Subject: Robot arms for the technical colleges, tender for about 120 a year

Dear design office,

We buy equipment for a group of public technical colleges. We need a small six-axis robot arm with a two-jaw gripper, on which students learn to program handling tasks.

The arm must handle workpieces of 2 kg, also when fully stretched, and up to 60 mm wide. Its wrist centre should reach at least 530 mm from the vertical turning axis. The three main joints should each turn at 130 degrees a second or more, and positions should repeat within ±0.1 mm. Many classrooms have no compressed air, so the gripper must work without it.

When the power fails or somebody presses the stop button, the arm must hold its posture and keep the workpiece. After ten weeks of holiday without power it should still know its position.

The benches have M8 threads on a 131 mm square. The base, plugs included, may take 170 mm across and 240 mm front to back. Two people carry the arm, so 42 kg is the limit. Other tools must fit in place of the gripper, on a flange to ISO 9409-1-31.5-4-M5. For these we want four 4 mm air lines and eight signal wires brought up to the elbow. The arm's own cables must not hang outside, where students catch them.

Controllers come under a separate contract. They contain the motor drives, which work at 48 V, and deliver 24 V DC at 5 A for everything auxiliary and 5 V with data for sensors.

Our technicians do repairs themselves with hand tools. Tender rules ask that wearing parts can be bought from a catalogue. We expect a mid-priced product: price carries much of the score, but so does upkeep.

Kind regards,
Equipment purchasing, technical colleges

---

**What 2 kg at full stretch asks**

An arm is hard to steer when it is quite straight, so I want reach beyond the 530 mm. An upper arm of 265 mm, a forearm of 254 mm set 68 mm off the elbow axis, and a shoulder 65 mm ahead of the waist give 65 + 265 + √(254² + 68²) = 593 mm to the wrist centre. The grip lies 160 mm further out. At the shoulder the workpiece alone asks 2 × 9.81 × 0.688 = 13.5 N m. With the links at their estimated masses it comes to about 45 N m. That figure governs the arm.

**One bar beside the drums, the roll drive above the elbow**

The upper arm could be a fork round both joints or a single bar on one side. A second bar of even 2 kg, at mid-length, adds 2 × 9.81 × 0.13 = 2.6 N m. The shoulder gear is rated at 52 N m, so this would take over a third of the 7 N m left. One bar it is, and the crossed roller bearings in the gears take the tilting load.

The forearm's roll drive is 98 mm long, from output face to encoder. In line with the elbow it would have to start ahead of the 50 mm drum radius, and the forearm would grow from 254 to about 357 mm. Lifted by 68 mm, it lies over the elbow's own drive instead.

**No backlash, and one drive three times**

A good planetary gear has some 3 arc minutes of play. At 530 mm that is 0.46 mm, too much for ±0.1 mm. I use strain wave gears in all six joints. Waist, shoulder and elbow take hollow size 20 units, and all three share one frameless 70 mm motor, sleeve, rotor shaft, brake and encoder. That is 360 of each a year, and one set of spares but for the gears, which differ in ratio or rating.

**Torque, joint by joint**

- Shoulder: 0.75 N m × 120 × 0.65 = 58.5 N m from the motor, so the gear's 52 N m is the limit, against 45 N m of weight. Acceleration draws on the 113 N m peak.
- Elbow: rated 40 N m, against about 15 N m.
- Waist: it lifts nothing; 48 N m rated and 107 N m peak serve acceleration.
- Roll and pitch: the workpiece asks 2 × 9.81 × 0.16 = 3.1 N m, about 4 N m with the gripper. The gears are rated at 7.8 and 5 N m.
- Tool roll: 3.5 N m, with the load normally on its axis.

At 150°/s the shoulder motor turns at 150 × 120 / 6 = 3000 rpm; the elbow's does the same at 180°/s.

**A wrist that fits between two cheeks**

A pitch motor with brake and encoder is 50 mm long. Set beside the gear on the pitch axis, it would roughly double the 52 mm width over the fork's cheeks. I put it 120 mm back in the forearm and drive the gear by a 6 mm toothed belt, one to one. The brake's 0.2 N m pulls 0.2 / 0.00955 = 21 N in the belt, which bears 26 N.

The size 11 cup gears in the wrist need their parts concentric within 0.02 mm. Each gear's outer ring and its lid or motor sleeve therefore share one 40 mm bore, and lid and sleeve are turned to that bore as measured. The price is a matched set: a spare wrist body comes with its lid and sleeve.

**Gripping without air or power**

An air gripper would fail in many rooms, and two 4 mm hoses do not pass the 6 mm bore of the tool drive. A flat 24 V worm gear motor turns a 12-tooth pinion between two racks instead. At 1.8 N m and 3.6 mm radius each rack gets 1.8 / 0.0036 / 2 = 250 N. After friction I estimate 185 N at each jaw. With rubber pads at a friction of 0.5 that holds 185 N, against 20 N of weight, or 94 N when all brakes close at full speed. The worm keeps the grip without current. The jaws run on two 8 mm rods and open to 72 mm.

The cost is speed. At 25 rpm a jaw moves 9.4 mm/s, so a full stroke of 36 mm takes nearly 4 s.

**Cables inside joints that turn**

The trunk, with the users' four air lines and nine wires, is 15 mm thick and runs through 19 mm bores in the three large drives. Only 37.5 mm of height is left between the waist drive and the bottom plate, too little for a straight length to twist in. The trunk therefore lies in a free loop in the base, with 450 mm between its ties, or 160 / 0.45 = 355° a metre. At the pitch joint two thin leads wind like a clock spring under the fork's right cover. A slip ring takes the gripper's four wires through the tool roll.

**Stopping, and waking after the holidays**

Spring-applied brakes sit on five motors. The shoulder's holds 1.3 × 120 = 156 N m. The tool roll has none, because a brake would lengthen the wrist. It needs one all the same, for the joint's 3.5 N m or 3.5 / 100 = 0.035 N m at the motor; the added length, what it costs pitch and shoulder in margin, and its supply, since every core through the pitch joint is taken, have to be worked out.

Rubber buffers stop waist, shoulder, elbow and pitch 2° past their ranges. A steel post stops the roll. The waist's stop is a shoe sliding between two long buffers in the base, since the stretched arm brings an estimated 15 J.

Absolute encoders count turns on a lithium cell under a small lid on the base. The cell is changed with the controller on, so that the count survives.

**Castings, bar and powder at 120 a year**

- Base and turret are sand-cast iron. A solid block for the base, 150 × 212 × 133 mm, would weigh 30 kg. Iron is cheap and stiff, and the shoulder does not lift it.
- Upper arm, elbow housing and fork are sand-cast A356. Iron weighs 2.7 times as much, and the shoulder has no room for that. Patterns suit this volume; dies would not pay. The castings carry 1 to 2° of draft and are milled mainly at seats and joints.
- Motor sleeves, shafts, trunnions and the wrist body are turned from 6061 or C45, with seats that must line up cut in one chucking where the shape allows. Forearm root, gripper frame and jaws are milled from 6061.
- Deep covers are printed in PA12 powder and need no tooling; flat ones are laser cut.
- Pinion and racks are case-hardened 16MnCr5.

Gears, motors, brakes, encoders, bearings, seals, belt and slip ring are bought.

**Building it and taking it apart**

The four hollow drives are built on the bench and go in from outside. Then follow turret, upper arm, elbow with its drives, forearm root and fork. The wrist is hung between two trunnions, and its pitch gear is meshed in view through the right cheek. Nothing is pressed inside the fork, so the wrist comes out again by screws alone. The gripper follows, then harness and covers.

**Check against the brief**

- 2 kg at full stretch: met by calculation, 45 of 52 N m at the shoulder; to be worked out again, there and at the pitch, with the tool roll's brake. This is the thinnest torque margin in the arm; the link masses must be weighed.
- Reach 530 mm: met, 593 mm.
- 130°/s: met, with 150, 150 and 180°/s as drive ratings.
- ±0.1 mm: to be tested.
- 60 mm workpieces, no air: met, 72 mm. The gripper is slow, and its motor's sizes must be confirmed with a supplier.
- Holding on power loss: met for five joints and the grip. Missed for the tool roll, which an off-centre workpiece can turn.
- Ten weeks without power: at 0.06 mA they take 0.1 Ah. The cell should last a year, so its type, still to be named, must give 0.53 Ah; to be tested.
- Base 170 × 240 mm, plugs included: the base itself takes 150 × 212 mm. The mating plug has 51 mm behind the socket's rim; to be tested with the controller's plug.
- Bench threads and tool flange: met, four 9 mm holes on 131 mm and the ISO pattern.
- 42 kg: 37.5 kg expected; to be weighed.
- Own cables inside, four air lines: met.
- Eight signal wires: missed, since two of the nine wires feed 24 V to the tool and leave seven. The cable needs a tenth core; whether trunk and base socket have room for it has to be worked out. Life of the twisting cores is to be tested.
- Supply: met for the 24 V branches, which are fused at 4.5 A in all, of 5 A. Open for the pitch motor, which is wound for 24 V: can its 48 V drive be set to that? If not, the motor needs another winding.
- Hand-tool repair: met for taking out wrist and gripper, by screws. Missed for many bearings and the joint motors, which are pressed or bonded in, and a new wrist body needs its matched lid and sleeve. We therefore sell joint drives, pitch motor, wrist, gripper and the whole pitch gear, a matched set, with its shaft, trunnions and shims as ready-built spares that go in by screws; each costs more than the part that failed. Is exchanging them enough for your technicians?
- Wearing parts from a catalogue: met for the hollow gears, bearings, seals, belt and jaw pads. Pads moulded to drawing would come only from us, so these are cut with a knife from 1 mm rubber sheet, 24 × 35 mm, and glued on. Missed for buffers, harness, cable bushes, pinion and racks, which are made to drawing, and for the wrist's gear sets, which need special bores and pin holes. The gripper motor, brakes and slip ring are still open, until a catalogue type is named for each. Buffers, bushes, pinion, racks and wrist gears must give way to catalogue ones, with their seats altered; whether stock bushes fit the encoders' backs, where the cable sleeves run only 3 mm deep, whether stock buffers and teeth, and gears without pins, bear the loads, and whether the gripper's wires still pass through the tool roll's gear, has to be worked out. For the harness I know no stock part: may it come from our own spares list?
- 120 a year: the processes suit it.
- Price: not costed; parts and working hours have to be priced before release.

You will not find these changes in the model that follows: its tool roll is still free without power, its user socket has seven signal wires, and the wearing parts that no catalogue has are still in it. We will release it for manufacture only with the brake, the eighth signal wire and the catalogue parts in it, and with your yes to ready-built spares and to a harness from our own list.

design.py (build123d, millimetres) builds the pieces and their assembly, and ends with product, the parts list, where each made piece names the folder of its shop programs. Its other words: bodies: what moves as one, the first standing still; joins: how the copies of a body hold; joints: a tree, each at 0 in the pose drawn; stops: copies that meet at the end of a range; couples: gears, screws, belts and cables; cables: drawn only; order: each copy with the way it comes from, and how far; show: about six seconds of the product at work; stands: false if it is held, hung or bolted down; mounted: what a wall, door or bench holds; yearly: how many are made in a year; spec: the ratings, loads, sizes and flows of such a product; drives: what moves each axis; tools: tool points with their payload. Part 1 of 5:

FILE: design.py
"""Six-axis arm of the 2 kg class with an electric parallel gripper."""
import math
from collections import namedtuple
from functools import cache
from types import SimpleNamespace as Sizes

from build123d import *


# ---------------------------------------------------------------- axes and pose
SHOULDER_FORWARD, SHOULDER_HEIGHT = 65, 220
UPPER_ARM, ELBOW_OFFSET, FOREARM, FLANGE_OUT = 265, 68, 254, 85
ARM_LEAN, WRIST_DIP, HAND_TURN = 33.5, 59, -3  # upper arm forward of upright; tool below level; gripper about the tool's axis
GRIP_POINT = 160  # from the wrist centre
WAIST_RANGE, ROLL_RANGE, PITCH_RANGE, TOOL_RANGE, OVERRUN = 160, 160, 120, 200, 2  # degrees each way; from the end of a range to its buffer

# ---------------------------------------------------------------- shop sizes
DRAFT = 1  # degrees on castings
SLOPE, CAST_FILLET, CAST_ROUND = math.tan(math.radians(DRAFT)), 3, 1.5
PLAY, JOURNAL, BOND, LEAD = 0.04, 0.006, 0.05, 0.5  # on the diameter: pilot, k5 under a bearing, bonded seat; lead-in chamfer
FLOAT, END_PLAY = 0.4, 0.1  # behind a floating bearing; of a rotor between two shoulders
CLOSE, SNUG, TIGHT = 0.006, 0.02, 0.01  # on the diameter: pilot that centres a cup set, bonded seat that centres, light press
SEAM, SHELL = 0.4, 2.5  # gap round a lid; wall of a printed cover
PITCH = {2: 0.4, 2.5: 0.45, 3: 0.5, 4: 0.7, 5: 0.8, 10: 1, 12: 1}  # M10 and M12 are the fine threads of fittings
CLEAR = {2: 2.4, 2.5: 2.9, 3: 3.4, 4: 4.5, 5: 5.5}
HEAD = {2: (3.8, 1.5), 2.5: (4.5, 2), 3: (5.5, 2.5), 4: (7, 3), 5: (8.5, 4)}  # ISO 4762: head and key
SUNK_HEAD = 2.24  # ISO 10642: head over thread diameter
POINT = math.tan(math.radians(31))  # a drill's point over its radius
DOWEL, PLATE_CORNER, REAMED = 5, 6, 0.02  # the last: a reamed hole over or under its pin

# ---------------------------------------------------------------- drives
MOTOR_70 = Sizes(od=70, stack=10, length=20, gap_d=51, gap=0.6, bore=40, rim=2, over=2, slots=18, poles=20)
MOTOR_50 = Sizes(od=50, stack=8, length=16, gap_d=35, gap=0.6, bore=26, rim=1.6, over=2, slots=18, poles=20)
MOTOR_40 = Sizes(od=40, stack=8, length=15.2, gap_d=25.5, gap=0.4, bore=17, rim=1.5, over=2, slots=12, poles=14)
MOTOR_26 = Sizes(od=26, stack=6, length=10, gap_d=15.6, gap=0.3, bore=11, rim=1.2, over=1, slots=12, poles=14)
Bearing = namedtuple("Bearing", "bore od width")
B6708, B688, B6705 = Bearing(40, 50, 6), Bearing(8, 16, 5), Bearing(25, 32, 4)
MR105, MR128, ROLLER = Bearing(5, 10, 4), Bearing(8, 12, 3.5), Bearing(40, 51, 5)
# Hollow drives: z = 0 is the seat of the reducer's flange, and the output looks up.
# The first line of each has the sizes of the hollow strain wave units 20 and 14 as sold; then come motor sleeve, brake and encoder, and cable sleeve.
UNIT_TOP, UNIT_OUT, UNIT_SHAFT, UNIT_HOLE, UNIT_GAP = 18, 19, 20, 3.5, 0.2
LARGE = Sizes(flange=95, flange_t=8, pcd=84, screws=12, body=74, depth=25.5, bore=21, shaft=26, out_d=62, out_pcd=46, out_m=4, end=34, end_z=-31.5, end_pcd=27.5,
              seat=4, rim=92, sleeve=78, barrel=75, motor=MOTOR_70, stack_z=-45, wall_z=-52, floor=-61, leads=4, rotor_screws=6, web_z=-35.5,
              pilot=47, tail=39, flats=37.4, brake=18, encoder=10, ring=7.5, set_screw=5, pack=63, pack_pcd=56, pack_m=3,
              hub=30, liner=20, mouth=38, liner_pcd=32, liner_m=3)
SMALL = Sizes(flange=74, flange_t=7, pcd=64, screws=8, body=54, depth=26, bore=14, shaft=18, out_d=45, out_pcd=34, out_m=3, end=27, end_z=-32.5, end_pcd=20.5,
              seat=3, rim=70, sleeve=58, barrel=55, motor=MOTOR_50, stack_z=-44, wall_z=-50, floor=-55, leads=3, rotor_screws=3, web_z=-73.5,
              pilot=34, tail=MOTOR_50.bore - BOND, flats=24.4, brake=12, encoder=12, ring=6.5, set_screw=4, pack=46, pack_pcd=40, pack_m=2.5,
              hub=27, liner=13, mouth=28, liner_pcd=23, liner_m=2.5)
ROTOR_SOCKET, ROTOR_WELL, ROLL_COLLAR, SPIGOT, RING_Z = 4, 33.6, 33, 1.5, 1.2
LINER_WALL, LINER_FIT, MOUTH_T, BUSH_T, TROUGH = 0.5, 0.1, 2.5, 4, 40
MOTOR_PLUG, PITCH_PLUG, WRIST_PLUG, PLUG_PROUD = (4.6, 15, 24.5), (6.5, 14, 24), (5, 12, 16), 10.5  # mated pairs: thick, wide and long
DISC_D, DISC_FACE, DISC_SPIGOT, HUB_PCD, HUB_PIN = 94, 27, 60, 82, 10
HUB_ANGLES = (-90, -54, -18, 18, 54, 90)  # hub screws, from the arm's end
# Stops of shoulder and elbow. A buffer takes about 4 J; lugs, blocks and pins bear the 14 kN of an overrun at full speed without it.
STOP = Sizes(inner=37.5, low=11.5, nose=10, front=49, rear=88, half=16, pins=(58, 82), pin=8, pin_length=24, screws=(70, 10), reach=30, buffer=6)  # reach: degrees to a buffer's face
# The waist's stop is a shoe that slides in a curved pocket of the base, between two long buffers. The stretched arm at full speed brings 14.8 J:
# a buffer takes them without the brake in 18 mm, a third of its length, with 2 kN, and that puts 50 MPa into the pocket's wall.
WAIST_STOP = Sizes(r=51.7, pocket=10.2, deep=23, half=80, shoe=9.8, shoe_half=22, proud=1, lug=7, lug_half=4, lug_high=9, way=8, buffer=(8, 20))
ROLL_STOP = Sizes(inner=27.3, half=33, foot=3, post=6, r=30.5, high=8.5, way_r=30, way=8, deep=5.5, way_half=162)
# The wrist's neck meets two wedge buffers on lugs of the cheeks. They take the 0.7 J of full speed in 2.5 degrees, with 330 N each; the gear sees 20 of the 25 N m that it bears for a moment.
PITCH_STOP = Sizes(inner=15, corner=(48, 18.5), slant=38, long=12, wedge=(8.7, 12.8))
# Cup sets in the wrist: z = 0 is the face of the flexspline's boss, and the cup opens upward.
# They ask 0.02 of concentricity. Spline (h6) and lid or sleeve share one K6 bore, lid and sleeve are turned to that bore as measured, and the generator is pressed on:
# it stands 0.006 off as drawn, and 0.016 with every size at its limit.
CUP = Sizes(od=40, width=5, pcd=35, pitch_d=28, length=20, boss=17.5, boss_t=2.5, bore=7, boss_pcd=12.5, spigot=2.2, fit=0.01, pin=2.5, pin_length=6)
RIM_GROOVE = Sizes(r=13.5, wide=3, deep=0.8)  # in the face before a cup, clear of its flexing rim
# Pitch motor: z = 0 is its mounting face, and the pulley lies below.
PITCH_MOTOR = Sizes(od=50, floor=6, stack_z=10.6, length=25.5, spigot=2, back=30.5, mount_pcd=36, mount_angle=55,
                    pilot=13.6, tail=7, flats=6, brake=12, encoder=8, ring=5.5, set_screw=5, pack=50, pack_pcd=45, pack_m=2.5)
# The belt bears 26 N; the motor's peak pulls with 18 N and the brake with 21.
BELT_PITCH, BELT_W, BELT_TEETH, PULLEY_TEETH, BELT_X, BELT_CHANNEL = 2, 6, 150, 30, -28.8, (22, 1.2)
BELT_BACK, BELT_LAND, BELT_TOOTH = 0.38, 0.25, 0.7  # GT2
PULLEY_W, PULLEY_D, PULLEY_BORE, PULLEY_FLAT, PULLEY_COLLAR, PULLEY_SCREW = 7.6, 22, 5, 2, 0.4, 4
BELT_SPAN = (BELT_TEETH - PULLEY_TEETH) * BELT_PITCH / 2

# ---------------------------------------------------------------- base
FOOT_HALF, FOOT_REAR, FOOT_T, FOOT_PAD, FOOT_RELIEF, FOOT_BOLTS = 75, 101, 18, 27, 2, 131
FOOT_PAD_CORNER = 1  # no sharp corner where a hand lifts the foot
COLUMN_HALF, COLUMN_FRONT, COLUMN_CORNER, COLUMN_NOTCH = 61, -63, (54, -56), -46
DECK_TOP, DECK_UNDER, DECK_HALF, DECK_REAR = 124, 109, 68, 58
SIDE_PAD_HALF, SIDE_PAD, SIDE_PAD_Z = 75, (-30, 40), (106, 127)
BOX_UNDER, BOX_WALL, BOX_REAR, BOX_KNEE, BOX_TIP, RECESS_HALF = 69, 85, 98, 95, 137, 39
NECK_D, RING_TOP = 122, 133
FRONT_HOLE_Z, EARTH_POINT = 104.5, (40, 79)
BASE_ROOM_D, BASE_THROAT_D, BASE_ROOF, DUCT_HALF, DUCT_FLOOR, WINDOW_Z = 96, 84, 113, 29, 10, (30, 84)
BOTTOM_D, BOTTOM_Z, BOTTOM_T, BOTTOM_PCD, PLATE_T = 113, 6.5, 3, 105, 2
WAIST_LOOP, WAIST_CLOCK = Sizes(r=38, z=16, start=50, clip=135, rise=36, roof=24), 60  # the harness' slack loop under the waist's motor, whose plug hangs over its gap
PANEL, PANEL_Y, PANEL_Z, PANEL_T = (80, 70), 96, 57, 3
SOCKET, SOCKET_T, SOCKET_Z, UNION_Z, UNION_STEP = (48, 28), 3.5, 50, 76, 14
HATCH, HATCH_X, HATCH_Y, HATCH_SEAT, LID = (54, 32), -16, 81, 121.5, (74, 38)
NOTCH_D, NOTCH_AT, NOTCH_FLOOR = 14, (-34, 105), 119  # a finger gets under the lid here
BATTERY_BOARD, JUNCTION_BOARD, WRIST_BOARD, BOARD_T, BOARD_CORNER, BOARD_HOLE, STANDOFF = (50, 28), (56, 32), (21, 31), 1.6, 2, 3.2, 6

# ---------------------------------------------------------------- shoulder and elbow
SHOULDER = Sizes(r=52, lobe_r=37, lobe=62, tilt=0, tip_r=35, room_r=40, screw_r=46.5, clock=90, bracket=55, bore_x=21, range=(-45, 135))
ELBOW = Sizes(r=50, lobe_r=37, lobe=62, tilt=18, tip_r=33, room_r=38.5, screw_r=44, clock=135, bracket=-35, bore_x=11.5, range=(15, 170))
DRUM_LEFT, DRUM_RIGHT, CAP_KNEE, CAP_TIP, RING_END, DRIVE_X = -46, 45, -78, -107, 67.2, 41
CAP_ANGLES, CAP_GRIP, RING_BORE = (100, 190, 280), 6, 96
NECK_FOOT, NECK_TOP, SKIRT_D, SADDLE_HALF = 134.5, 165, 96, 43
WELL_D, CHANNEL_R, CHANNEL_Z, LEDGE_Z, LID_EARS, LID_SCREWS = 57, 17, 212, 234, (72, 6), (30, 17)
PLAQUE, PLAQUE_AT, PLAQUE_Z, PLAQUE_SLOT = (74, 15), (-3, -85), 265.5, (3, 3)  # flat on top of the shoulder drum, between two slots: wide and deep
BLOCK_HALF, BLOCK_HIGH, BLOCK_CHAMFER, BLOCK_FRONT, BLOCK_REAR, BLOCK_NOSE = 42.5, 39, 10, -35, 126, 4.5
BLOCK_RISE = ((76, -39), (126, -25))  # the underside climbs toward the rear
TAIL = ((141, 27), (148, 11), (142, -20))  # side outline of the rear cover
SCOOP_R, SCOOP_FILLET, ROOT_CORNER_R = 46, 6, 41
ROLL_SEAT, BLOCK_ROOM_HALF, BLOCK_ROOM_FRONT, BLOCK_WALL = -26, 33, -10, 6.5

# ---------------------------------------------------------------- upper arm
ARM_IN, ARM_BACK, ARM_KNEE, ARM_OUT, ARM_HALF, ARM_COVER_T = 68, 73, 95, 108, 32.5, 3
ARM_FLOOR, ARM_ROOM_HALF, ARM_HOLE_D, HUB_SCREW_X = 82, 21, 39, 90
BUNDLE_D, CLIP_HIGH, CLIP_Z, CLIP_FOOT, CLIP_T, CLIP_W, CLIP_SCREWS = 15, 15.5, (60, 205), (12, 30), 3, 10, 10  # harness and its clips
SADDLE_T, TIE_W, TIE_T, TIE_HEAD = 2, 2.5, 1, (5, 4.7, 3.6)
BRACKET = Sizes(inside=9, tongue=4.5, r=34, half=11, screw_r=31, screws=14)
ARM_COVER_HALF, ARM_SCREW_HALF, ARM_SCREW_ROWS = 32, 26.5, 6

# ---------------------------------------------------------------- forearm: y runs back from the wrist centre
FORE_HALF, FORE_FLAT, FORE_SIDE, CHEEK_IN, CHEEK_OUT = 35, 22.5, 28.5, 21, 26
NOSE, NOSE_CORNER, SLOT_END, FORK_END, ROOT_END = -36, -23, 79, 175, 217.5
NOSE_FILLET = 6
COVER_SCREWS_Y, COVER_SCREW_Z, COVER_WALL, COVER_ROOM, COVER_GRIP = (-12, 48, 108, 168), 31, 1.6, 27, 1.8
LUG_HALF, LUG_Z, LUG_LONG, LUG_R, LUG_SCREW = 20, (22, 32), 18, 4.5, (162, 27)
BAY_Y, BAY_HALF, BAY_WALL, TUNNEL = (87, 147.5), 27, -20, (13, 33)
TRUNNION_D, TRUNNION_T, TRUNNION_PCD, DRIVE_PILOT, SPIGOT_BORE, SHIM_T = 52, 3, 43, 33, 5.8, 0.3
IDLE = Sizes(pilot=41, flange=53, t=2, proud=1, pcd=46, lip=26)  # the gear lid and the circular spline pass the idle trunnion's seat
LEAD_HUB, LID_WINDOW = Sizes(od=16, wall=1.6, flange=1.5, top=33), Sizes(x=14.8, wide=8, end=11)  # spool of the wrist's leads, and their way out of the gear lid
FOREARM_LEAD, WRIST_LEAD, TAIL_LEAD, LEAD_GAP, P_CLIP = 4, 3, 2, 0.1, Sizes(t=0.8, wide=5.5, eye=3.6)  # leads and their clips
LEAD_Z, LEAD_CLIP_Y, SPIRAL_CLIP_Y, PITCH_PLUG_AT, WRIST_PLUG_Y = 20, 72, 40, (68, 4), 56  # on the right cheek

# ---------------------------------------------------------------- wrist: z runs from the wrist centre to the tool
WRIST_HALF, WRIST_DEEP, WRIST_STEP, WRIST_TAIL, TAIL_HALF = 20, 24, -39, -57, 14
NECK = ((21.5, 24), (30, 53), (32, 70))  # radius and place along the cone
RELIEF = ((1, 49), (31, 70))  # where the side flats end, clear of the cheeks to the end of a buffer's stroke
RING_R, RING_FACE, RING_PCD = 32.5, 77.5, 57
PITCH_BOSS_X, TOOL_BOSS_Z, CUP_ROOM, LID_RIM, LID_BORE = -15.5, 74.5, 30, 4, 22
TOOL_MOTOR = Sizes(od=30, room_z=23, back=35, shield=39, shield_d=27, stack_z=41.5, floor=50, seat=52, bore=6, tail=31.5, encoder=17)
ROLLER_Z, RING_GAP, SEAL_D, SEAL_T, GUARD_D, GUARD_WALL = 68, 0.5, 47, 4, 5, 0.5
TUBE_SEAL, SLIP_RING = Sizes(od=9, t=2, holder=11.5, grip=2.5), Sizes(od=6.5, long=8, flange=10, t=1, rotor=3, end=38)
TAIL_ROOM, TAIL_LID, TAIL_SCREW_Y = Sizes(size=(23, 33), r=4.5, floor=-22.5), (25, 45), 19  # the wrist's junction box, in the tail's end
CABLE_SLOT = Sizes(y=-8.5, wide=12, floor=9, end=-26)  # in the right flank, from the gear lid to the tail
TAIL_WAY = Sizes(r=20, wide=5, floor=-12, well=10, well_z=27, well_floor=-10, ear=7, ear_at=(10, 19))  # in the left flank, from the tool motor round the pitch gear to the tail
FLANGE_D, FLANGE_PCD, FLANGE_RECESS = 40, 31.5, (20, 6)  # ISO 9409-1-31.5-4-M5

# ---------------------------------------------------------------- gripper, in the wrist's frame
ADAPTER_D, ADAPTER_TOP, ADAPTER_FLOOR, ADAPTER_BORE = 60, 78, 89.5, 54
FRAME_TOP, FRAME_ROOF, FRAME_END, FRAME_HALF, FRAME_DEEP, FRAME_WALL = 99, 104, 115, 43, 15, 2.6
SPINE_HALF, SPINE_DEEP, SPINE_HEAD, EAR_OUT, EAR_TOP, EAR_STEP, EAR_DEEP, EAR_SCREW_Z = 81, 6, 6, 37, 83, 92, 8, 87
END_T, END_Z, END_TOE, END_TOE_Z, JAW_DEEP = 5, (98, 128), 70, 124.5, 12
END_SCREW_Y, END_PIN_Y, GRIP_PIN = 3, 8.5, (2.5, 10)  # the last: dowels of end plates and racks
ROD_D, ROD_Y, ROD_Z, ROD_FIT = 8, 5.75, 117.5, 0.015  # the rods are g6
BUSH, PAD_T, RACK_PLAY = Bearing(ROD_D, 10, 6), 1, 0.15
JAW_OPEN, JAW_NOSE, JAW_TOP, JAW_UNDER, JAW_HEEL, PAD_TOP, JAW_TIP = 33, 35, 111, 124, 78, 142, 177
JAW_OUTLINE = ((JAW_NOSE, JAW_TOP), (JAW_HEEL, JAW_TOP), (JAW_HEEL, JAW_UNDER), (59, JAW_UNDER), (47, 133), (48.5, 138), (46, PAD_TOP), (47, 148), (39, JAW_TIP),
               (JAW_OPEN + PAD_T, JAW_TIP), (JAW_OPEN + PAD_T, PAD_TOP), (38.5, PAD_TOP), (38.5, 135), (JAW_NOSE, JAW_UNDER))
JAW_WINDOW, JAW_SLOT, MILL_R = ((37.5, 123.6), (51, 123.6), (42, 134)), ((41.3, 146, 2.6), (38, 164, 1.6)), 1.6
MODULE, PINION_TEETH, PINION_SHIFT, BACKLASH, PINION_Z, PINION_W = 0.6, 12, 0.35, 0.06, 104.7, 6
RACK_X, RACK_TOP, RACK_BACK, RACK_TEETH, RACK_SCREWS, RACK_PIN_X = (-9, 57), 105, 11, 24, (42.5, 53.5), 48
JAW_LUG = Sizes(start=39, back=-2.7)  # the rack lies against its side
GRIP_MOTOR = Sizes(d=53, head=(44, 26), high=12, seat=102, pilot=12, output=9, bore=6, flat=2.5, shank=9, screws=15, socket=3)

# ---------------------------------------------------------------- frames of the links and drives
ARM_AT = Pos(0, -SHOULDER_FORWARD, SHOULDER_HEIGHT) * Rot(ARM_LEAN, 0, 0)
SHOULDER_AT = Pos(ARM_AT.position)
ELBOW_AT = Pos((ARM_AT * Pos(0, 0, UPPER_ARM)).position)
FORE_AT = ELBOW_AT * Pos(0, -FOREARM, ELBOW_OFFSET)
WRIST_AT = FORE_AT * Rot(90 + WRIST_DIP, 0, 0)
HAND_AT = WRIST_AT * Rot(0, 0, HAND_TURN)
WAIST_SEAT = RING_TOP + LARGE.seat
ROOT_SEAT = FOREARM + ROLL_SEAT  # the roll reducer's seat, from the wrist centre


def facing(way, at):
    """A face that looks along way and crosses that axis at at. Its points are the other two coordinates, in the order x, y, z."""
    return way, at


def spot(face, point):
    """The place of a point on such a face, with z out of the material."""
    way, at = face
    k = "XYZ".index(way[1])
    return Location(Plane((*point[:k], at, *point[k:]), x_dir=[i == (k + 1) % 3 for i in range(3)], z_dir=[(i == k) * int(way[0] + "1") for i in range(3)]))


def polar(r, angle, centre=(0, 0)):
    return centre[0] + r * math.cos(math.radians(angle)), centre[1] + r * math.sin(math.radians(angle))


def circle_of(pcd, count, start=0, centre=(0, 0)):
    return [polar(pcd / 2, start + 360 * k / count, centre) for k in range(count)]


def corners(u, v, centre=(0, 0)):
    return [(centre[0] + a, centre[1] + b) for a, b in ((u, v), (-u, v), (-u, -v), (u, -v))]


# kind: "drill", "ream" or "tap"; "flat" has a flat floor; "sunk" is countersunk for a screw of size d; through: it comes out at depth
Holes = namedtuple("Holes", "kind face points d depth through", defaults=[False])


def pilot_depth(holes):
    """How deep the drill's full diameter goes."""
    return holes.depth + (0 if holes.through else {"tap": 2 * PITCH.get(holes.d, 0), "ream": 0.8}.get(holes.kind, 0))


def pilot_d(holes):
    return {"tap": holes.d - PITCH.get(holes.d, 0), "ream": round(holes.d, 1) - 0.2, "sunk": CLEAR.get(holes.d)}.get(holes.kind, holes.d)


def places(holes, lift=0):
    return [spot(holes.face, p) * Pos(0, 0, lift) for p in holes.points]


def broken(profile):
    """A turned outline (r, z); a third number chamfers that corner."""
    out = []
    for before, corner, after in zip(profile[-1:] + profile[:-1], profile, profile[1:] + profile[:1]):
        for other in (before, after) if len(corner) > 2 else ():
            share = corner[2] / math.dist(corner[:2], other[:2])
            out.append(tuple(c + (o - c) * share for c, o in zip(corner[:2], other[:2])))
        out += [corner] if len(corner) == 2 else []
    return out


def outline(points, plane=Plane.XZ):
    """A closed outline as a face on a plane."""
    return plane * Face(Wire.make_polygon([(*p, 0) for p in broken(list(points))]))


def bore_holes(*patterns):
    """Cuts hole patterns into the part that is being built."""
    for h in patterns:
        r, tip = pilot_d(h) / 2, pilot_depth(h)
        top = {"sunk": [(SUNK_HEAD * h.d / 2, 0.3), (SUNK_HEAD * h.d / 2, 0), (r, r - SUNK_HEAD * h.d / 2)]}.get(h.kind, [(h.d / 2, 0.3), (h.d / 2, -h.depth)])
        if h.kind == "sunk":
            floor = [(r, -tip), (0, -tip)]
        elif h.through or h.kind == "flat":
            floor = [(0, -tip)]
        else:
            floor = [(r, -h.depth), (r, -tip)] * (tip > h.depth) + [(0, -tip - r * POINT)]
        cutter = Solid.revolve(outline([(0, 0.3), *top, *floor]), 360, Axis.Z)
        add([place * cutter for place in places(h)], mode=Mode.SUBTRACT)


def threads(*patterns):
    return [{"male": False, "d": h.d, "pitch": PITCH[h.d], "from": tuple(p.position), "to": tuple((p * Pos(0, 0, -h.depth)).position)}
            for h in patterns if h.kind == "tap" for p in places(h)]


def drafted(points, half, middle=0):
    """A side outline (y, z) drawn out half to each side of x = middle, with draft away from the parting at x = 0."""
    turning = math.copysign(1, sum(a[0] * b[1] - a[1] * b[0] for a, b in zip(points, points[1:] + points[:1])))
    inward = [Vector(a[1] - b[1], b[0] - a[0]).normalized() * turning for a, b in zip(points, points[1:] + points[:1])]
    inset = lambda x: [tuple(Vector(p) + (m + n) * (abs(x) * SLOPE / (1 + m.dot(n))))[:2] for p, m, n in zip(points, inward[-1:] + inward, inward)]
    return Solid.make_loft([outline(inset(x), Plane.YZ.offset(x)).outer_wire() for x in (middle - half, 0, middle + half)], ruled=True)


def two_circles(first, second, plane):
    """The outline round two circles (u, v, radius), as a face on a plane."""
    way = math.degrees(math.atan2(second[1] - first[1], second[0] - first[0]))
    turn = math.degrees(math.acos((first[2] - second[2]) / math.dist(first[:2], second[:2])))
    a, b = [[(*polar(c[2], way + t, c), 0) for t in (turn, far, -turn)] for c, far in ((first, 180), (second, 0))]
    return plane * Face(Wire([Edge.make_three_point_arc(*a), Edge.make_line(a[2], b[2]), Edge.make_three_point_arc(*b[::-1]), Edge.make_line(b[0], a[0])]))


def lead_of(step):
    return min(LEAD, step / 4)


def sector(inner, outer, start, end):
    """A part of a ring, between two angles."""
    arcs = [[(*polar(r, a), 0) for a in (start, (start + end) / 2, end)] for r in (outer, inner)]
    return Face(Wire([Edge.make_three_point_arc(*arcs[0]), Edge.make_line(arcs[0][2], arcs[1][2]), Edge.make_three_point_arc(*arcs[1][::-1]), Edge.make_line(arcs[1][0], arcs[0][0])]))


def arc_of(r, middle, half):
    return Edge.make_three_point_arc(*[(*polar(r, middle + side * half), 0) for side in (-1, 0, 1)])


def stepped_bore(face, centre, steps):
    """Cuts a stepped bore, (diameter, depth) from the widest on, each step with its lead-in."""
    points, top = [(0, 0)], 0
    for d, depth in steps:
        lead = lead_of(depth - top)
        points += [(d / 2 + lead, -top), (d / 2, -top - lead), (d / 2, -depth)]
        top = depth
    add(spot(face, centre) * Solid.revolve(outline(points + [(0, -top)]), 360, Axis.Z), mode=Mode.SUBTRACT)


def turned(profile, *patterns):
    with BuildPart() as part:
        revolve(outline(profile), Axis.Z)
        bore_holes(*patterns)
    return part.part


def d_section(d, flat, grow=0):
    """A round with its flat toward +y."""
    with BuildSketch() as section:
        Circle((d + grow) / 2)
        with Locations((0, flat + grow / 2 + 1)):
            Rectangle(d + 1, 2, mode=Mode.SUBTRACT)
    return section.sketch


def inner_land(bearing):
    """Diameter of a shoulder that touches only the inner ring."""
    return bearing.bore + 0.3 * (bearing.od - bearing.bore)


def outer_land(bearing):
    return bearing.od - 0.3 * (bearing.od - bearing.bore)


UP = (Align.CENTER, Align.CENTER, Align.MIN)
DOWN = (Align.CENTER, Align.CENTER, Align.MAX)


# ================================================================ hollow drives of waist, shoulder, elbow and roll
def flange_points(d, centre=(0, 0), clock=0):
    return circle_of(d.pcd, d.screws, clock if d is LARGE else 22.5, centre)


def output_points(d):
    return circle_of(d.out_pcd, 8, 22.5)


def pack_points(d):
    return circle_of(d.pack_pcd, 3, 60)


def liner_points(d):
    return circle_of(d.liner_pcd, 2)


def pack_end(d):
    return d.floor - d.brake - d.encoder


def shaft_end(d):
    return d.floor - d.brake - d.ring


def output_holes(d):
    return Holes("tap", facing("+Z", UNIT_OUT), output_points(d), d.out_m, 1.5 * d.out_m, True)


def input_holes(d):
    return Holes("tap", facing("-Z", d.end_z), circle_of(d.end_pcd, 6), 3, 4.5, True)


def output_seat(d, mouth, depth):
    """The steps of a link's bore on a reducer's output, from a face at z = depth: clear of the housing, pilot, clear of the input shaft, seat of the cable sleeve."""
    return [(mouth, UNIT_TOP + UNIT_GAP - depth), (d.out_d + PLAY, UNIT_OUT - depth), (d.shaft + 1, UNIT_SHAFT + 1 - depth), (d.liner + LINER_FIT, d.hub + 1 - depth)]


def make_reducer_housing(d):
    return turned([(d.shaft / 2 + 0.45, -d.depth), (d.body / 2, -d.depth, 0.8), (d.body / 2, 0), (d.flange / 2, 0), (d.flange / 2, d.flange_t, 0.4),
                   (d.body / 2, d.flange_t), (d.body / 2, UNIT_TOP, 0.8), (d.out_d / 2 + 0.45, UNIT_TOP), (d.out_d / 2 + 0.45, 2), (d.shaft / 2 + 0.45, 2)],
                  Holes("drill", facing("+Z", d.flange_t), flange_points(d), UNIT_HOLE, d.flange_t, True))


def make_reducer_output(d):
    return turned([(d.shaft / 2 + 0.45, 2.3), (d.out_d / 2, 2.3), (d.out_d / 2, UNIT_OUT, 0.3), (d.shaft / 2 + 0.45, UNIT_OUT)], output_holes(d))


def make_reducer_input(d):
    return turned([(d.bore / 2, d.end_z), (d.end / 2, d.end_z, LEAD), (d.end / 2, -d.depth - 0.4), (d.shaft / 2, -d.depth - 0.4),
                   (d.shaft / 2, UNIT_SHAFT, LEAD), (d.bore / 2, UNIT_SHAFT)], input_holes(d))


def make_stator(m):
    """Lamination stack on z = 0 with both end windings."""
    coil, outer, inner = (m.length - m.stack) / 2, m.od / 2 - m.rim, m.gap_d / 2 + m.rim / 2
    with BuildPart() as part:
        revolve(outline([(m.gap_d / 2, 0), (inner, 0), (inner, -coil, coil / 4), (outer, -coil, coil / 4), (outer, 0), (m.od / 2, 0), (m.od / 2, m.stack),
                         (outer, m.stack), (outer, m.stack + coil, coil / 4), (inner, m.stack + coil, coil / 4), (inner, m.stack), (m.gap_d / 2, m.stack)]), Axis.Z)
        with Locations((0, 0, -coil), (0, 0, m.stack + coil)):
            with PolarLocations((outer + inner) / 2, m.slots, 180 / m.slots):
                Box(outer - inner + 1, 0.8, 1.5 * coil, mode=Mode.SUBTRACT)  # between the coils
    return part.part


def make_rotor(m):
    outer = m.gap_d / 2 - m.gap
    with BuildPart() as part:
        revolve(outline([(m.bore / 2, -m.over), (outer, -m.over), (outer, m.stack + m.over), (m.bore / 2, m.stack + m.over)]), Axis.Z)
        with Locations((0, 0, m.stack / 2)):
            with PolarLocations(outer, m.poles):
                Box(outer - m.bore / 2, 0.5, m.stack + 2 * m.over, mode=Mode.SUBTRACT)  # between the magnets
    return part.part


def make_inner_ring(b):
    return turned([(b.bore / 2, 0, 0.2), (inner_land(b) / 2 + 0.1, 0), (inner_land(b) / 2 + 0.1, b.width), (b.bore / 2, b.width, 0.2)])


def make_outer_ring(b):
    """With the balls, the cage and the seals."""
    inner, land = inner_land(b) / 2 + 0.13, outer_land(b) / 2 - 0.1
    return turned([(inner, 0.3), (land, 0.3), (land, 0), (b.od / 2, 0, 0.2), (b.od / 2, b.width, 0.2), (land, b.width), (land, b.width - 0.3), (inner, b.width - 0.3)])


def make_brake(d):
    """Friction plate, armature, springs and coil; it stands on z = 0, with a spigot into the motor's bore and one into the encoder."""
    inner, room, pilot, rear = d.tail / 2 + 1.9, d.pack_pcd / 2 - 2.5, (d.pilot - PLAY) / 2, (d.pack_pcd - PLAY) / 2 - 3
    return turned([(inner, -SPIGOT), (pilot, -SPIGOT, 0.3), (pilot, 0), (d.pack / 2, 0), (d.pack / 2, d.brake, LEAD), (rear, d.brake), (rear, d.brake + 1, 0.3), (inner, d.brake + 1),
                   (inner, 5.7), (room, 5.7), (room, 2.3), (inner, 2.3)],
                  Holes("drill", facing("+Z", d.brake), pack_points(d), CLEAR[d.pack_m], d.brake, True))


def make_brake_disc(d):
    """The hub lies on two flats, between their ends and the encoder's ring; the friction disc floats on its spline and is drawn in one with it"""
    hub, disc, top = d.tail / 2 + 1.5, d.pack_pcd / 2 - 2.9, d.brake + RING_Z
    with BuildPart() as part:
        revolve(outline([(0, 1), (hub, 1), (hub, 2.5), (disc, 2.5), (disc, 5.5), (hub, 5.5), (hub, top), (0, top)]), Axis.Z)
        with BuildSketch():
            Circle((d.tail + PLAY) / 2)
            Rectangle(d.tail + 1, d.flats + PLAY, mode=Mode.INTERSECT)
        extrude(amount=top, mode=Mode.SUBTRACT)
    return part.part


ENCODER_SOCKET, ENCODER_BACK = (10, 14, 3), 2


def encoder_socket(d):
    return d.pack / 2 - 7


def make_encoder(d, hole=0):
    """Read head in its housing on z = 0. A hollow one has the keyed socket of its five wires on its back; a closed one has a lead out of its side."""
    room, inside = d.pack_pcd / 2 - 3, d.encoder - ENCODER_BACK
    with BuildPart() as part:
        revolve(outline([(room, 0), (d.pack / 2, 0), (d.pack / 2, d.encoder, LEAD), (hole / 2, d.encoder), (hole / 2, inside), (room, inside)]), Axis.Z)
        bore_holes(Holes("drill", facing("+Z", d.encoder), pack_points(d), CLEAR[d.pack_m], d.encoder, True))
        if hole:
            with Locations((encoder_socket(d), 0, d.encoder)):
                Box(*ENCODER_SOCKET, align=UP)
                Box(7.5, 11, 3, align=UP, mode=Mode.SUBTRACT)
    return part.part


def ring_screw(d):
    """The set screw of an encoder's ring bears on one of the shaft's flats."""
    return Holes("tap", facing("+Y", d.flats / 2 + d.set_screw), [(0, (RING_Z + d.ring) / 2)], 3, d.set_screw, True)


def make_encoder_ring(d):
    bore, rim = (d.tail + PLAY) / 2, d.flats / 2 + d.set_screw
    return turned([(bore, RING_Z), (rim, RING_Z), (rim, d.ring), (bore, d.ring)], ring_screw(d))


def make_plug(size):
    """A socket with its plug in it, along z, lying on x = 0; the plug's end looks up."""
    thick, wide, long = size
    with BuildPart() as part:
        Box(thick, wide, 0.7 * long, align=(Align.MIN, Align.CENTER, Align.MIN))
        with Locations((thick / 2, 0, 0)):
            Box(thick - 1, wide - 1.5, long, align=UP)
        with Locations((thick, wide / 2, 0)):
            Box(1.5, 1.5, 2 * long, mode=Mode.SUBTRACT)  # key
    return part.part


ROTOR_BEARING_Z = LARGE.wall_z - B6708.width


def sleeve_profile(d):
    m, bore, outer, step = d.motor, (d.body + PLAY) / 2, (d.sleeve - PLAY) / 2, -d.depth - 1
    stator, shoulder = (m.od + BOND) / 2, m.od / 2 - m.rim + 0.8
    seat = [(d.pilot / 2, ROTOR_BEARING_Z - FLOAT), (B6708.od / 2, ROTOR_BEARING_Z - FLOAT), (B6708.od / 2, d.wall_z, LEAD)] if d is LARGE else [(d.pilot / 2, d.wall_z, LEAD)]
    return [(bore, 0, LEAD), (d.rim / 2, 0, 0.3), (d.rim / 2, -d.seat, 0.3), (outer, -d.seat), (outer, step - 2, 1), (d.barrel / 2, step - 2), (d.barrel / 2, d.floor, 1),
            (d.pilot / 2, d.floor, 0.3), *seat, (shoulder, d.wall_z), (shoulder, d.stack_z), (stator, d.stack_z), (stator, step, LEAD), (bore, step)]


def leads_r(d):
    return (d.pack + d.leads) / 2 + 0.1


def sleeve_holes(d):
    return [Holes("drill", facing("+Z", 0), flange_points(d), CLEAR[3], d.seat, True),
            Holes("tap", facing("-Z", d.floor), pack_points(d), d.pack_m, d.wall_z - d.floor, True),
            Holes("drill", facing("-Z", d.floor), [(leads_r(d), 0)], d.leads + 0.5, d.wall_z - d.floor + 3)]  # motor leads


def make_motor_sleeve(d=LARGE):
    return turned(sleeve_profile(d), *sleeve_holes(d))


def make_roll_motor_sleeve():
    return make_motor_sleeve(SMALL)


def rotor_shaft_profile(d):
    """Its socket centres it on the reducer's input. The large one is a bell with the screws' heads inside; the roll's is short enough to need no bearing of its own."""
    m, top, socket, end = d.motor, d.end_z + ROTOR_SOCKET, (d.end + REAMED) / 2, shaft_end(d)
    seat, journal, land, collar = (m.bore - BOND) / 2, (B6708.bore + JOURNAL) / 2, inner_land(B6708) / 2, d.stack_z + m.stack + m.over
    if d is LARGE:
        body = [(seat, top, LEAD), (seat, d.stack_z - m.over), (land, d.stack_z - m.over), (land, d.wall_z), (journal, d.wall_z), (journal, ROTOR_BEARING_Z - 0.6, 0.3),
                (d.tail / 2, ROTOR_BEARING_Z - 0.6), (d.tail / 2, end, 0.3), (ROTOR_WELL / 2, end, 0.3), (ROTOR_WELL / 2, d.web_z), (d.bore / 2, d.web_z)]
    else:
        body = [(ROLL_COLLAR / 2, top, 0.3), (ROLL_COLLAR / 2, collar, 0.3), (seat, collar), (seat, end, 0.3), (d.bore / 2, end)]
    return [(socket, top, 0.3), *body, (d.bore / 2, d.end_z), (socket, d.end_z)]


def rotor_holes(d):
    return Holes("drill", facing("-Z", d.web_z), circle_of(d.end_pcd, d.rotor_screws), CLEAR[3], d.end_z - d.web_z, True)


def make_rotor_shaft(d=LARGE):
    with BuildPart() as part:
        revolve(outline(rotor_shaft_profile(d)), Axis.Z)
        bore_holes(rotor_holes(d))
        with Locations((0, d.flats / 2 + 1, d.floor - 1), (0, -d.flats / 2 - 1, d.floor - 1)):  # flats for the brake's hub and the encoder's ring
            Box(d.tail, 2, d.brake + d.encoder, align=DOWN, mode=Mode.SUBTRACT)
    return part.part


def make_roll_rotor_shaft():
    return make_rotor_shaft(SMALL)


def liner_end(d):
    return pack_end(d) - 1


def make_cable_sleeve(d=LARGE):
    """A steel tube that lines the spinning bore. It is bonded in the next link and turns with it, and its far end runs in a bush."""
    return turned([(d.liner / 2 - LINER_WALL, liner_end(d)), (d.liner / 2, liner_end(d)), (d.liner / 2, d.hub), (d.liner / 2 - LINER_WALL, d.hub)])


def make_roll_cable_sleeve():
    return make_cable_sleeve(SMALL)


def make_sleeve_mouth(d=LARGE):
    """Keeps the harness off the tube's edge."""
    bore, top = d.liner / 2 - LINER_WALL, d.hub + MOUTH_T
    return turned([(bore, d.hub), (d.mouth / 2, d.hub), (d.mouth / 2, top), (bore, top, 1.2)], Holes("drill", facing("+Z", top), liner_points(d), CLEAR[d.liner_m], MOUTH_T, True))


def make_roll_sleeve_mouth():
    return make_sleeve_mouth(SMALL)


def bush_seat(d):
    return d.liner + 6


def bush_profile(d):
    back, run, bore, seat, rim = pack_end(d), d.liner / 2 + 0.15, d.liner / 2 - LINER_WALL, (bush_seat(d) - BOND) / 2, encoder_socket(d) - ENCODER_SOCKET[0] / 2 - SEAM
    return [(run, back + ENCODER_BACK, LEAD), (seat, back + ENCODER_BACK), (seat, back), (rim, back), (rim, back - BUSH_T), (bore, back - BUSH_T, 1),
            (bore, liner_end(d) - 0.3), (run, liner_end(d) - 0.3)]


PLUG_R = LARGE.pack / 2 + 0.2


def make_sleeve_bush():
    """Carries the tube's far end in the encoder's back; its arm holds the motor's plug."""
    with BuildPart() as part:
        revolve(outline(bush_profile(LARGE)), Axis.Z)
        with BuildSketch(Plane.XY.offset(pack_end(LARGE))):
            Rectangle(LARGE.barrel, MOTOR_PLUG[1] + 9, align=(Align.MIN, Align.CENTER))
            Circle(LARGE.barrel / 2, mode=Mode.INTERSECT)
            Circle(bush_seat(LARGE) / 2, mode=Mode.SUBTRACT)
            with Locations((encoder_socket(LARGE), 0)):
                Rectangle(ENCODER_SOCKET[0] + SEAM, ENCODER_SOCKET[1] + SEAM, mode=Mode.SUBTRACT)
            with Locations((PLUG_R, 0)):
                Rectangle(2 * MOTOR_PLUG[0], MOTOR_PLUG[1] + BOND, align=(Align.MIN, Align.CENTER), mode=Mode.SUBTRACT)
        extrude(amount=-BUSH_T)
    return part.part


TROUGH_R, TROUGH_END = SMALL.liner / 2 + 1.5, pack_end(SMALL) - BUSH_T - TROUGH


def make_roll_sleeve_bush():
    """The forearm's leads are tied into its trough, where their twisting length ends."""
    with BuildPart() as part:
        revolve(outline(bush_profile(SMALL)), Axis.Z)
        extrude(Pos(0, 0, TROUGH_END) * sector(SMALL.liner / 2, TROUGH_R, 0, 180), TROUGH + 1.2, dir=(0, 0, 1))
        extrude(Pos(0, 0, TROUGH_END) * sector(TROUGH_R - 1, TROUGH_R + TIE_T, 0, 180), 1.5, dir=(0, 0, 1))  # keeps the tie on
    return part.part


DISC_BACK = UNIT_TOP + UNIT_GAP
DISC_PROFILE = [((LARGE.out_d + PLAY) / 2, DISC_BACK, 0.2), (STOP.inner, DISC_BACK), (STOP.inner, STOP.low, 0.3), (DISC_D / 2, STOP.low, LEAD), (DISC_D / 2, DISC_FACE, LEAD),
                ((DISC_SPIGOT - PLAY) / 2, DISC_FACE), ((DISC_SPIGOT - PLAY) / 2, LARGE.hub, LEAD), ((LARGE.liner + LINER_FIT) / 2, LARGE.hub, 0.3), ((LARGE.liner + LINER_FIT) / 2, UNIT_SHAFT + 1),
                (LARGE.shaft / 2 + 0.5, UNIT_SHAFT + 1), (LARGE.shaft / 2 + 0.5, UNIT_OUT), ((LARGE.out_d + PLAY) / 2, UNIT_OUT)]
DISC_HOLES = [Holes("flat", facing("+Z", LARGE.hub), output_points(LARGE), 7.5, 4.5),
              Holes("drill", facing("+Z", LARGE.hub), output_points(LARGE), CLEAR[4], LARGE.hub - UNIT_OUT, True),
              Holes("tap", facing("+Z", LARGE.hub), liner_points(LARGE), 3, LARGE.hub - UNIT_OUT, True),
              Holes("ream", facing("+Z", DISC_FACE), [(-HUB_PCD / 2, 0)], DOWEL - REAMED, HUB_PIN / 2)]


def stop_way(size):
    """The angles between which a disc's skirt is cut away for the stop block and its buffers; the rest of the skirt is the lug."""
    low, high = size.range
    middle = 90 - (low + high) / 2 if size is SHOULDER else size.tilt + (low + high) / 2 - 180
    return [middle + side * ((high - low) / 2 + OVERRUN + STOP.reach) for side in (-1, 1)]


def hub_holes(size):
    start, end = stop_way(size)
    return [Holes("tap", facing("+Z", DISC_FACE), [polar(HUB_PCD / 2, a) for a in HUB_ANGLES if (start < a < end) == through], 4, DISC_FACE - DISC_BACK + 0.4 * (not through), through) for through in (True, False)]


def make_output_disc(size=SHOULDER):
    with BuildPart() as part:
        revolve(outline(DISC_PROFILE), Axis.Z)
        extrude(Pos(0, 0, DISC_BACK) * sector(STOP.inner - 1, DISC_D / 2 + 1, *stop_way(size)), DISC_BACK - STOP.low, dir=(0, 0, -1), mode=Mode.SUBTRACT)
        bore_holes(*DISC_HOLES, *hub_holes(size))
    return part.part


def make_elbow_output_disc():
    return make_output_disc(ELBOW)


STOP_FOOT, STOP_TOP = DRUM_RIGHT - DRIVE_X, DISC_BACK - 0.4
STOP_PINS, STOP_POINTS = [(x, 0) for x in STOP.pins], [(STOP.screws[0], side * STOP.screws[1]) for side in (1, -1)]
STOP_HOLES = [Holes("drill", facing("+Z", STOP_TOP), STOP_POINTS, CLEAR[5], STOP_TOP - STOP_FOOT, True), Holes("ream", facing("+Z", STOP_TOP), STOP_PINS, STOP.pin - REAMED, STOP_TOP - STOP_FOOT, True)]


def make_stop_block():
    """It is dowelled and screwed to the drum's lobe, and its nose reaches in over the reducer's flange."""
    with BuildPart() as part:
        with BuildSketch(Plane.XY.offset(STOP_FOOT)) as plan:
            with Locations((STOP.front, 0)):
                RectangleRounded(STOP.rear - STOP.front, 2 * STOP.half, 2, align=(Align.MIN, Align.CENTER))
            Rectangle(STOP.rear, 2 * STOP.nose, align=(Align.MIN, Align.CENTER))
            Circle(STOP.inner, mode=Mode.SUBTRACT)
            fillet([v for v in plan.vertices() if abs(v.X - STOP.front) < 0.1 and abs(v.Y) < STOP.nose + 0.1], 3)
        extrude(amount=STOP_TOP - STOP_FOOT)
        with Locations((0, 0, STOP.low)):
            Box(2 * STOP.front, 2 * STOP.half, STOP.low, align=DOWN, mode=Mode.SUBTRACT)
        bore_holes(*STOP_HOLES)
    return part.part


BUFFER_R, BUFFER_Z = (STOP.inner + 0.5, DISC_D / 2), (STOP.low + STOP_TOP) / 2


def make_stop_buffer():
    """Of 90 Shore A; it is bonded to a flank of the block's nose."""
    with BuildPart() as part:
        with BuildSketch():
            add(sector(*BUFFER_R, 0, STOP.reach))
            Rectangle(2 * DISC_D, 2 * STOP.nose, mode=Mode.SUBTRACT)
        extrude(amount=STOP.buffer)
    return part.part


SHOE_HIGH, SHOE_FLOOR = WAIST_STOP.deep + WAIST_STOP.proud, RING_TOP - WAIST_STOP.deep
WAIST_WAY_HALF = WAIST_RANGE + OVERRUN + WAIST_STOP.lug_half - math.degrees((WAIST_STOP.way - WAIST_STOP.lug) / 2 / WAIST_STOP.r)


def make_waist_stop_shoe():
    """The turret keeps it in its pocket, and an end of the way in the turret meets its lug."""
    r, half = WAIST_STOP.r, WAIST_STOP.shoe / 2
    with BuildPart() as part:
        extrude(sector(r - half, r + half, -WAIST_STOP.shoe_half, WAIST_STOP.shoe_half), SHOE_HIGH, dir=(0, 0, 1))
        with BuildSketch(Plane.XY.offset(SHOE_HIGH)):
            SlotArc(arc_of(r, 0, WAIST_STOP.lug_half), WAIST_STOP.lug)
        extrude(amount=WAIST_STOP.lug_high)
    return part.part


def make_waist_buffer():
    """Of 90 Shore A; its head is bonded into an end of the base's pocket, and the rest has room to swell."""
    r, (wide, high) = WAIST_STOP.r, WAIST_STOP.buffer
    with BuildPart() as part:
        with BuildSketch():
            add(sector(r - wide / 2, r + wide / 2, WAIST_STOP.shoe_half, WAIST_STOP.half))
            with Locations(polar(r, WAIST_STOP.half)):
                Circle((WAIST_STOP.pocket - BOND) / 2)
        extrude(amount=high)
    return part.part


ROLL_STOP_HOLES = Holes("sunk", facing("+Z", ROLL_STOP.foot), [polar(SMALL.pcd / 2, side * 180 / SMALL.screws) for side in (-1, 1)], 3, ROLL_STOP.foot, True)


def make_roll_stop():
    """It lies on the roll reducer's flange; its post runs in a groove of the forearm's root."""
    with BuildPart() as part:
        extrude(sector(ROLL_STOP.inner, SMALL.flange / 2, -ROLL_STOP.half, ROLL_STOP.half), ROLL_STOP.foot, dir=(0, 0, 1))
        with Locations((ROLL_STOP.r, 0, 0)):
            Cylinder(ROLL_STOP.post / 2, ROLL_STOP.high, align=UP)
        bore_holes(ROLL_STOP_HOLES)
    return part.part


# ================================================================ base
def column_plan(half, rear):
    """Bowed front, carried out to half."""
    x, y = COLUMN_CORNER
    r = (x ** 2 + (y - COLUMN_FRONT) ** 2) / (2 * (y - COLUMN_FRONT))
    with BuildSketch() as plan:
        with Locations(Pos(0, COLUMN_FRONT + r) * Rot(0, 0, 90)):
            Circle(r)
        with Locations((0, rear)):
            Rectangle(2 * half, 2 * r, align=(Align.CENTER, Align.MAX), mode=Mode.INTERSECT)
    return plan.sketch

def cast_base(stock=0):
    """The base's outside as it leaves the sand; the parting is x = 0."""
    x, y = COLUMN_CORNER
    waist = math.sqrt(COLUMN_HALF ** 2 - RECESS_HALF ** 2)
    with BuildPart() as deck:
        add(drafted([(-FOOT_HALF, DECK_UNDER), (DECK_REAR, DECK_UNDER), (DECK_REAR, DECK_TOP), (-FOOT_HALF, DECK_TOP)], DECK_HALF))
        extrude(column_plan(FOOT_HALF, FOOT_REAR), RING_TOP, mode=Mode.INTERSECT)
    with BuildPart() as part:
        add(drafted([(-FOOT_HALF, -stock - 1.5), (FOOT_REAR, -stock - 1.5), (FOOT_REAR, FOOT_T), (-FOOT_HALF, FOOT_T)], FOOT_HALF))
        fillet([e for e in part.edges().filter_by(Axis.Z) if abs(e.center().X) > 1], 5)
        fillet([e for e in part.edges() if e.bounding_box().min.Z > FOOT_T / 2 and abs(e.center().X) > 1], CAST_ROUND)
        with BuildSketch(Plane.XY.offset(DUCT_FLOOR)):  # column: bowed front, notched corners, round toward the side recesses
            with BuildLine():
                ThreePointArc((-x, y), (0, COLUMN_FRONT), (x, y))
                for side in (1, -1):
                    Polyline((side * x, y), (side * x, COLUMN_NOTCH - 2), (side * COLUMN_HALF, COLUMN_NOTCH), (side * COLUMN_HALF, 0))
                    RadiusArc((side * COLUMN_HALF, 0), (side * RECESS_HALF, waist), -side * COLUMN_HALF)
                    Polyline((side * RECESS_HALF, waist), (side * RECESS_HALF, BOX_WALL + 4), (0, BOX_WALL + 4))
            make_face()
        extrude(amount=DECK_UNDER + 4 - DUCT_FLOOR)
        add(drafted([(-20, BOX_UNDER), (BOX_WALL, BOX_UNDER), (BOX_WALL, DUCT_FLOOR), (BOX_REAR, DUCT_FLOOR), (BOX_REAR, BOX_KNEE), (BOX_TIP, DECK_TOP - 5), (BOX_TIP, DECK_TOP), (-20, DECK_TOP)], COLUMN_HALF))  # rear box
        fillet([e for e in part.edges() if FOOT_T - 2 < e.bounding_box().min.Z and e.bounding_box().max.Z < FOOT_T + 0.1 and abs(e.center().X) > 1 and e.is_interior
                and e.center().Y < BOX_WALL - 1], CAST_FILLET)
        add(deck.part)
        add(drafted([(SIDE_PAD[i], SIDE_PAD_Z[k]) for i, k in ((0, 0), (1, 0), (1, 1), (0, 1))], SIDE_PAD_HALF))  # a raised pad on each side of the deck
        with BuildSketch(Plane.XZ) as ring:  # the neck's ring, blended into the deck
            toe, root = (NECK_D / 2 + CAST_ROUND, DECK_TOP - CAST_ROUND), (NECK_D / 2, DECK_TOP + 0.5)
            Polygon((0, BASE_ROOF), (toe[0], BASE_ROOF), toe, root, (NECK_D / 2, RING_TOP - 1.5), (NECK_D / 2 - 1.5 - stock, RING_TOP + stock), (0, RING_TOP + stock), align=None)
            fillet(ring.vertices().sort_by_distance(root)[0], CAST_FILLET)
        revolve(axis=Axis.Z)
    return part.part


def base_room(reach):
    """What the core leaves open; reach carries its four mouths out past the walls."""
    with BuildPart() as room:
        revolve(outline([(0, -reach), (BASE_ROOM_D / 2, -reach), (BASE_ROOM_D / 2, WAIST_LOOP.roof), (BASE_THROAT_D / 2, WAIST_LOOP.roof + 8), (BASE_THROAT_D / 2, BASE_ROOF, 2),
                         (LARGE.sleeve / 2 - 3, BASE_ROOF), (LARGE.sleeve / 2 - 3, RING_TOP + reach), (0, RING_TOP + reach)]), Axis.Z)
        low, high = WINDOW_Z
        add(drafted([(0, DUCT_FLOOR), (BOX_WALL, DUCT_FLOOR), (BOX_WALL, low), (BOX_REAR + reach, low), (BOX_REAR + reach, high), (BOX_WALL, high), (BOX_WALL, BASE_ROOF - 6), (0, BASE_ROOF - 6)], DUCT_HALF))
        front, rear = HATCH_Y - HATCH[1] / 2, HATCH_Y + HATCH[1] / 2
        add(drafted([(front - 8, BOX_UNDER + 11), (BOX_WALL + 2, BOX_UNDER + 11), (BOX_WALL + 2, BOX_KNEE + 3), (rear, BOX_KNEE + 11), (rear, DECK_TOP + reach), (front, DECK_TOP + reach),
                         (front, BASE_ROOF), (front - 8, BASE_ROOF)], HATCH[0] / 2, HATCH_X))
    return room.part


PANEL_SCREWS, LID_POINTS = corners(34.5, 28), [(-32, 0), (32, 0)]
BASE_HOLES = [Holes("drill", facing("-Z", 0), corners(FOOT_BOLTS / 2, FOOT_BOLTS / 2), 9, FOOT_T, True),
              Holes("tap", facing("-Z", BOTTOM_Z), circle_of(BOTTOM_PCD, 4, 45), 3, 7),
              Holes("tap", facing("+Z", RING_TOP), flange_points(LARGE), 3, 9),
              Holes("tap", facing("+Z", HATCH_SEAT), [(HATCH_X + x, HATCH_Y) for x, _ in LID_POINTS], 3, 7),
              Holes("tap", facing("+Y", PANEL_Y), [(x, PANEL_Z + z) for x, z in PANEL_SCREWS], 4, 8.5),
              Holes("tap", facing("+Z", DECK_TOP), [EARTH_POINT], 3, 7),
              Holes("drill", facing("-Y", COLUMN_FRONT), [(0, FRONT_HOLE_Z)], DOWEL, 8)]
BASE_BORE = (facing("+Z", RING_TOP), (0, 0), [(LARGE.sleeve, RING_TOP - BASE_ROOF + 1)])


def make_base():
    with BuildPart() as part:
        add(cast_base())
        add(base_room(5), mode=Mode.SUBTRACT)
        Box(400, 400, 10, align=DOWN, mode=Mode.SUBTRACT)
        with BuildSketch():  # the foot stands on its four corners
            Rectangle(2 * (FOOT_HALF - FOOT_PAD), 400)
            with Locations((0, 2)):
                Rectangle(400, 2 * (FOOT_HALF - FOOT_PAD) + 4)
        extrude(amount=FOOT_RELIEF, mode=Mode.SUBTRACT)
        fillet([e for e in part.edges() if abs(e.center().Z - FOOT_RELIEF / 2) < 0.1 and e.length < FOOT_RELIEF + 0.1], FOOT_PAD_CORNER)
        Cylinder(BOTTOM_D / 2 + SEAM, BOTTOM_Z, align=UP, mode=Mode.SUBTRACT)
        stepped_bore(*BASE_BORE)
        with BuildSketch(Plane.XY.offset(SHOE_FLOOR)):  # pocket of the waist's stop
            SlotArc(arc_of(WAIST_STOP.r, -90, WAIST_STOP.half), WAIST_STOP.pocket)
        extrude(amount=WAIST_STOP.deep, mode=Mode.SUBTRACT)
        with BuildSketch(Plane.XY.offset(HATCH_SEAT)):
            with Locations((HATCH_X, HATCH_Y)):
                RectangleRounded(LID[0] + 2 * SEAM, LID[1] + 2 * SEAM, PLATE_CORNER + SEAM)
        extrude(amount=5, mode=Mode.SUBTRACT)
        with Locations((*NOTCH_AT, NOTCH_FLOOR)):
            Cylinder(NOTCH_D / 2, DECK_TOP, align=UP, mode=Mode.SUBTRACT)
        with BuildSketch(Plane.XZ.offset(-PANEL_Y)):
            with Locations((0, PANEL_Z)):
                RectangleRounded(PANEL[0] + 2 * SEAM, PANEL[1] + 2 * SEAM, PLATE_CORNER + SEAM)
        extrude(amount=-3, mode=Mode.SUBTRACT)
        bore_holes(*BASE_HOLES)
    return part.part


def flat_piece(size, radius, thickness, *patterns):
    with BuildPart() as part:
        with BuildSketch():
            RectangleRounded(*size, radius)
        extrude(amount=thickness)
        bore_holes(*patterns)
    return part.part


BOTTOM_HOLES = [Holes("drill", facing("+Z", BOTTOM_T), BASE_HOLES[1].points, CLEAR[3], BOTTOM_T, True),
                Holes("tap", facing("+Z", BOTTOM_T), [polar(side * CLIP_SCREWS, WAIST_LOOP.clip + 90, polar(WAIST_LOOP.r, WAIST_LOOP.clip)) for side in (-1, 1)], 3, BOTTOM_T, True)]


def make_bottom_plate():
    with BuildPart() as part:
        Cylinder(BOTTOM_D / 2, BOTTOM_T, align=UP)
        bore_holes(*BOTTOM_HOLES)
    return part.part


UNIONS = [((k - 1.5) * UNION_STEP, UNION_Z - PANEL_Z) for k in range(4)]
SOCKET_SCREWS, SOCKET_WINDOW = corners(SOCKET[0] / 2 + 4.5, SOCKET[1] / 2 - 2), ((SOCKET[0] + 1, SOCKET[1] + 1), 2)
PANEL_HOLES = [Holes("drill", facing("+Z", PANEL_T), PANEL_SCREWS, CLEAR[4], PANEL_T, True),
               Holes("tap", facing("+Z", PANEL_T), [(x, y + SOCKET_Z - PANEL_Z) for x, y in SOCKET_SCREWS], 3, PANEL_T, True),
               Holes("tap", facing("+Z", PANEL_T), UNIONS, 10, PANEL_T, True)]


def make_socket_plate():
    with BuildPart() as part:
        add(flat_piece(PANEL, PLATE_CORNER, PANEL_T, *PANEL_HOLES))
        with BuildSketch():
            with Locations((0, SOCKET_Z - PANEL_Z)):
                RectangleRounded(*SOCKET_WINDOW[0], SOCKET_WINDOW[1])
        extrude(amount=PANEL_T, mode=Mode.SUBTRACT)
    return part.part


def make_base_socket():
    with BuildPart() as part:
        add(flat_piece((SOCKET[0] + 17, SOCKET[1] + 6), 3, SOCKET_T, Holes("drill", facing("+Z", SOCKET_T), SOCKET_SCREWS, CLEAR[3], SOCKET_T, True)))
        with BuildSketch(Plane.XY.offset(-9)):
            RectangleRounded(*SOCKET, 3)
        extrude(amount=24)
        with BuildSketch(Plane.XY.offset(5)):  # mouth with its key
            RectangleRounded(SOCKET[0] - 3, SOCKET[1] - 3, 2)
            with Locations((SOCKET[0] / 4, SOCKET[1] / 2 - 1.5)):
                Rectangle(3, 3, mode=Mode.SUBTRACT)
        extrude(amount=10, mode=Mode.SUBTRACT)
    return part.part


def make_union(d=10, length=11, across=11.5, bore=4):
    """A threaded barrel under a hexagon, open at both ends."""
    with BuildPart() as part:
        revolve(outline([(bore / 2, -length), (d / 2, -length, LEAD), (d / 2, 7), (d / 2 - 1, 7), (d / 2 - 1, 9.5), (bore / 2, 9.5)]), Axis.Z)
        with BuildSketch():
            RegularPolygon(across / 2, 6, major_radius=False)
            Circle(bore / 2, mode=Mode.SUBTRACT)
        extrude(amount=4)
    return part.part


BATTERY_POSTS, BATTERY_PLUG = [(x, 0) for x in (-21, 21)], (16.5, 8.5)
LID_HOLES = [Holes("drill", facing("+Z", PLATE_T), LID_POINTS, CLEAR[3], PLATE_T, True),
             Holes("drill", facing("+Z", PLATE_T), BATTERY_POSTS, 4.2, PLATE_T, True)]


def make_battery_lid():
    return flat_piece(LID, PLATE_CORNER, PLATE_T, *LID_HOLES)


def make_battery_board():
    return flat_piece(BATTERY_BOARD, BOARD_CORNER, BOARD_T, Holes("drill", facing("+Z", BOARD_T), BATTERY_POSTS, BOARD_HOLE, BOARD_T, True))


# ================================================================ turret, caps and ring covers
def drum(size, inset=0, x=0):
    """Side outline of a drum and its lobe, round the joint's axis."""
    return two_circles((0, 0, size.r - inset), (*polar(size.lobe, size.tilt), size.lobe_r - inset), Plane.YZ.offset(x))


def cap_points(size):
    return [polar(size.screw_r, a) for a in CAP_ANGLES] + [polar(size.lobe + size.lobe_r - 5, size.tilt)]


def ring_points(size):
    return [polar(size.lobe_r - 9, size.tilt + a, polar(size.lobe, size.tilt)) for a in (60, -60)]
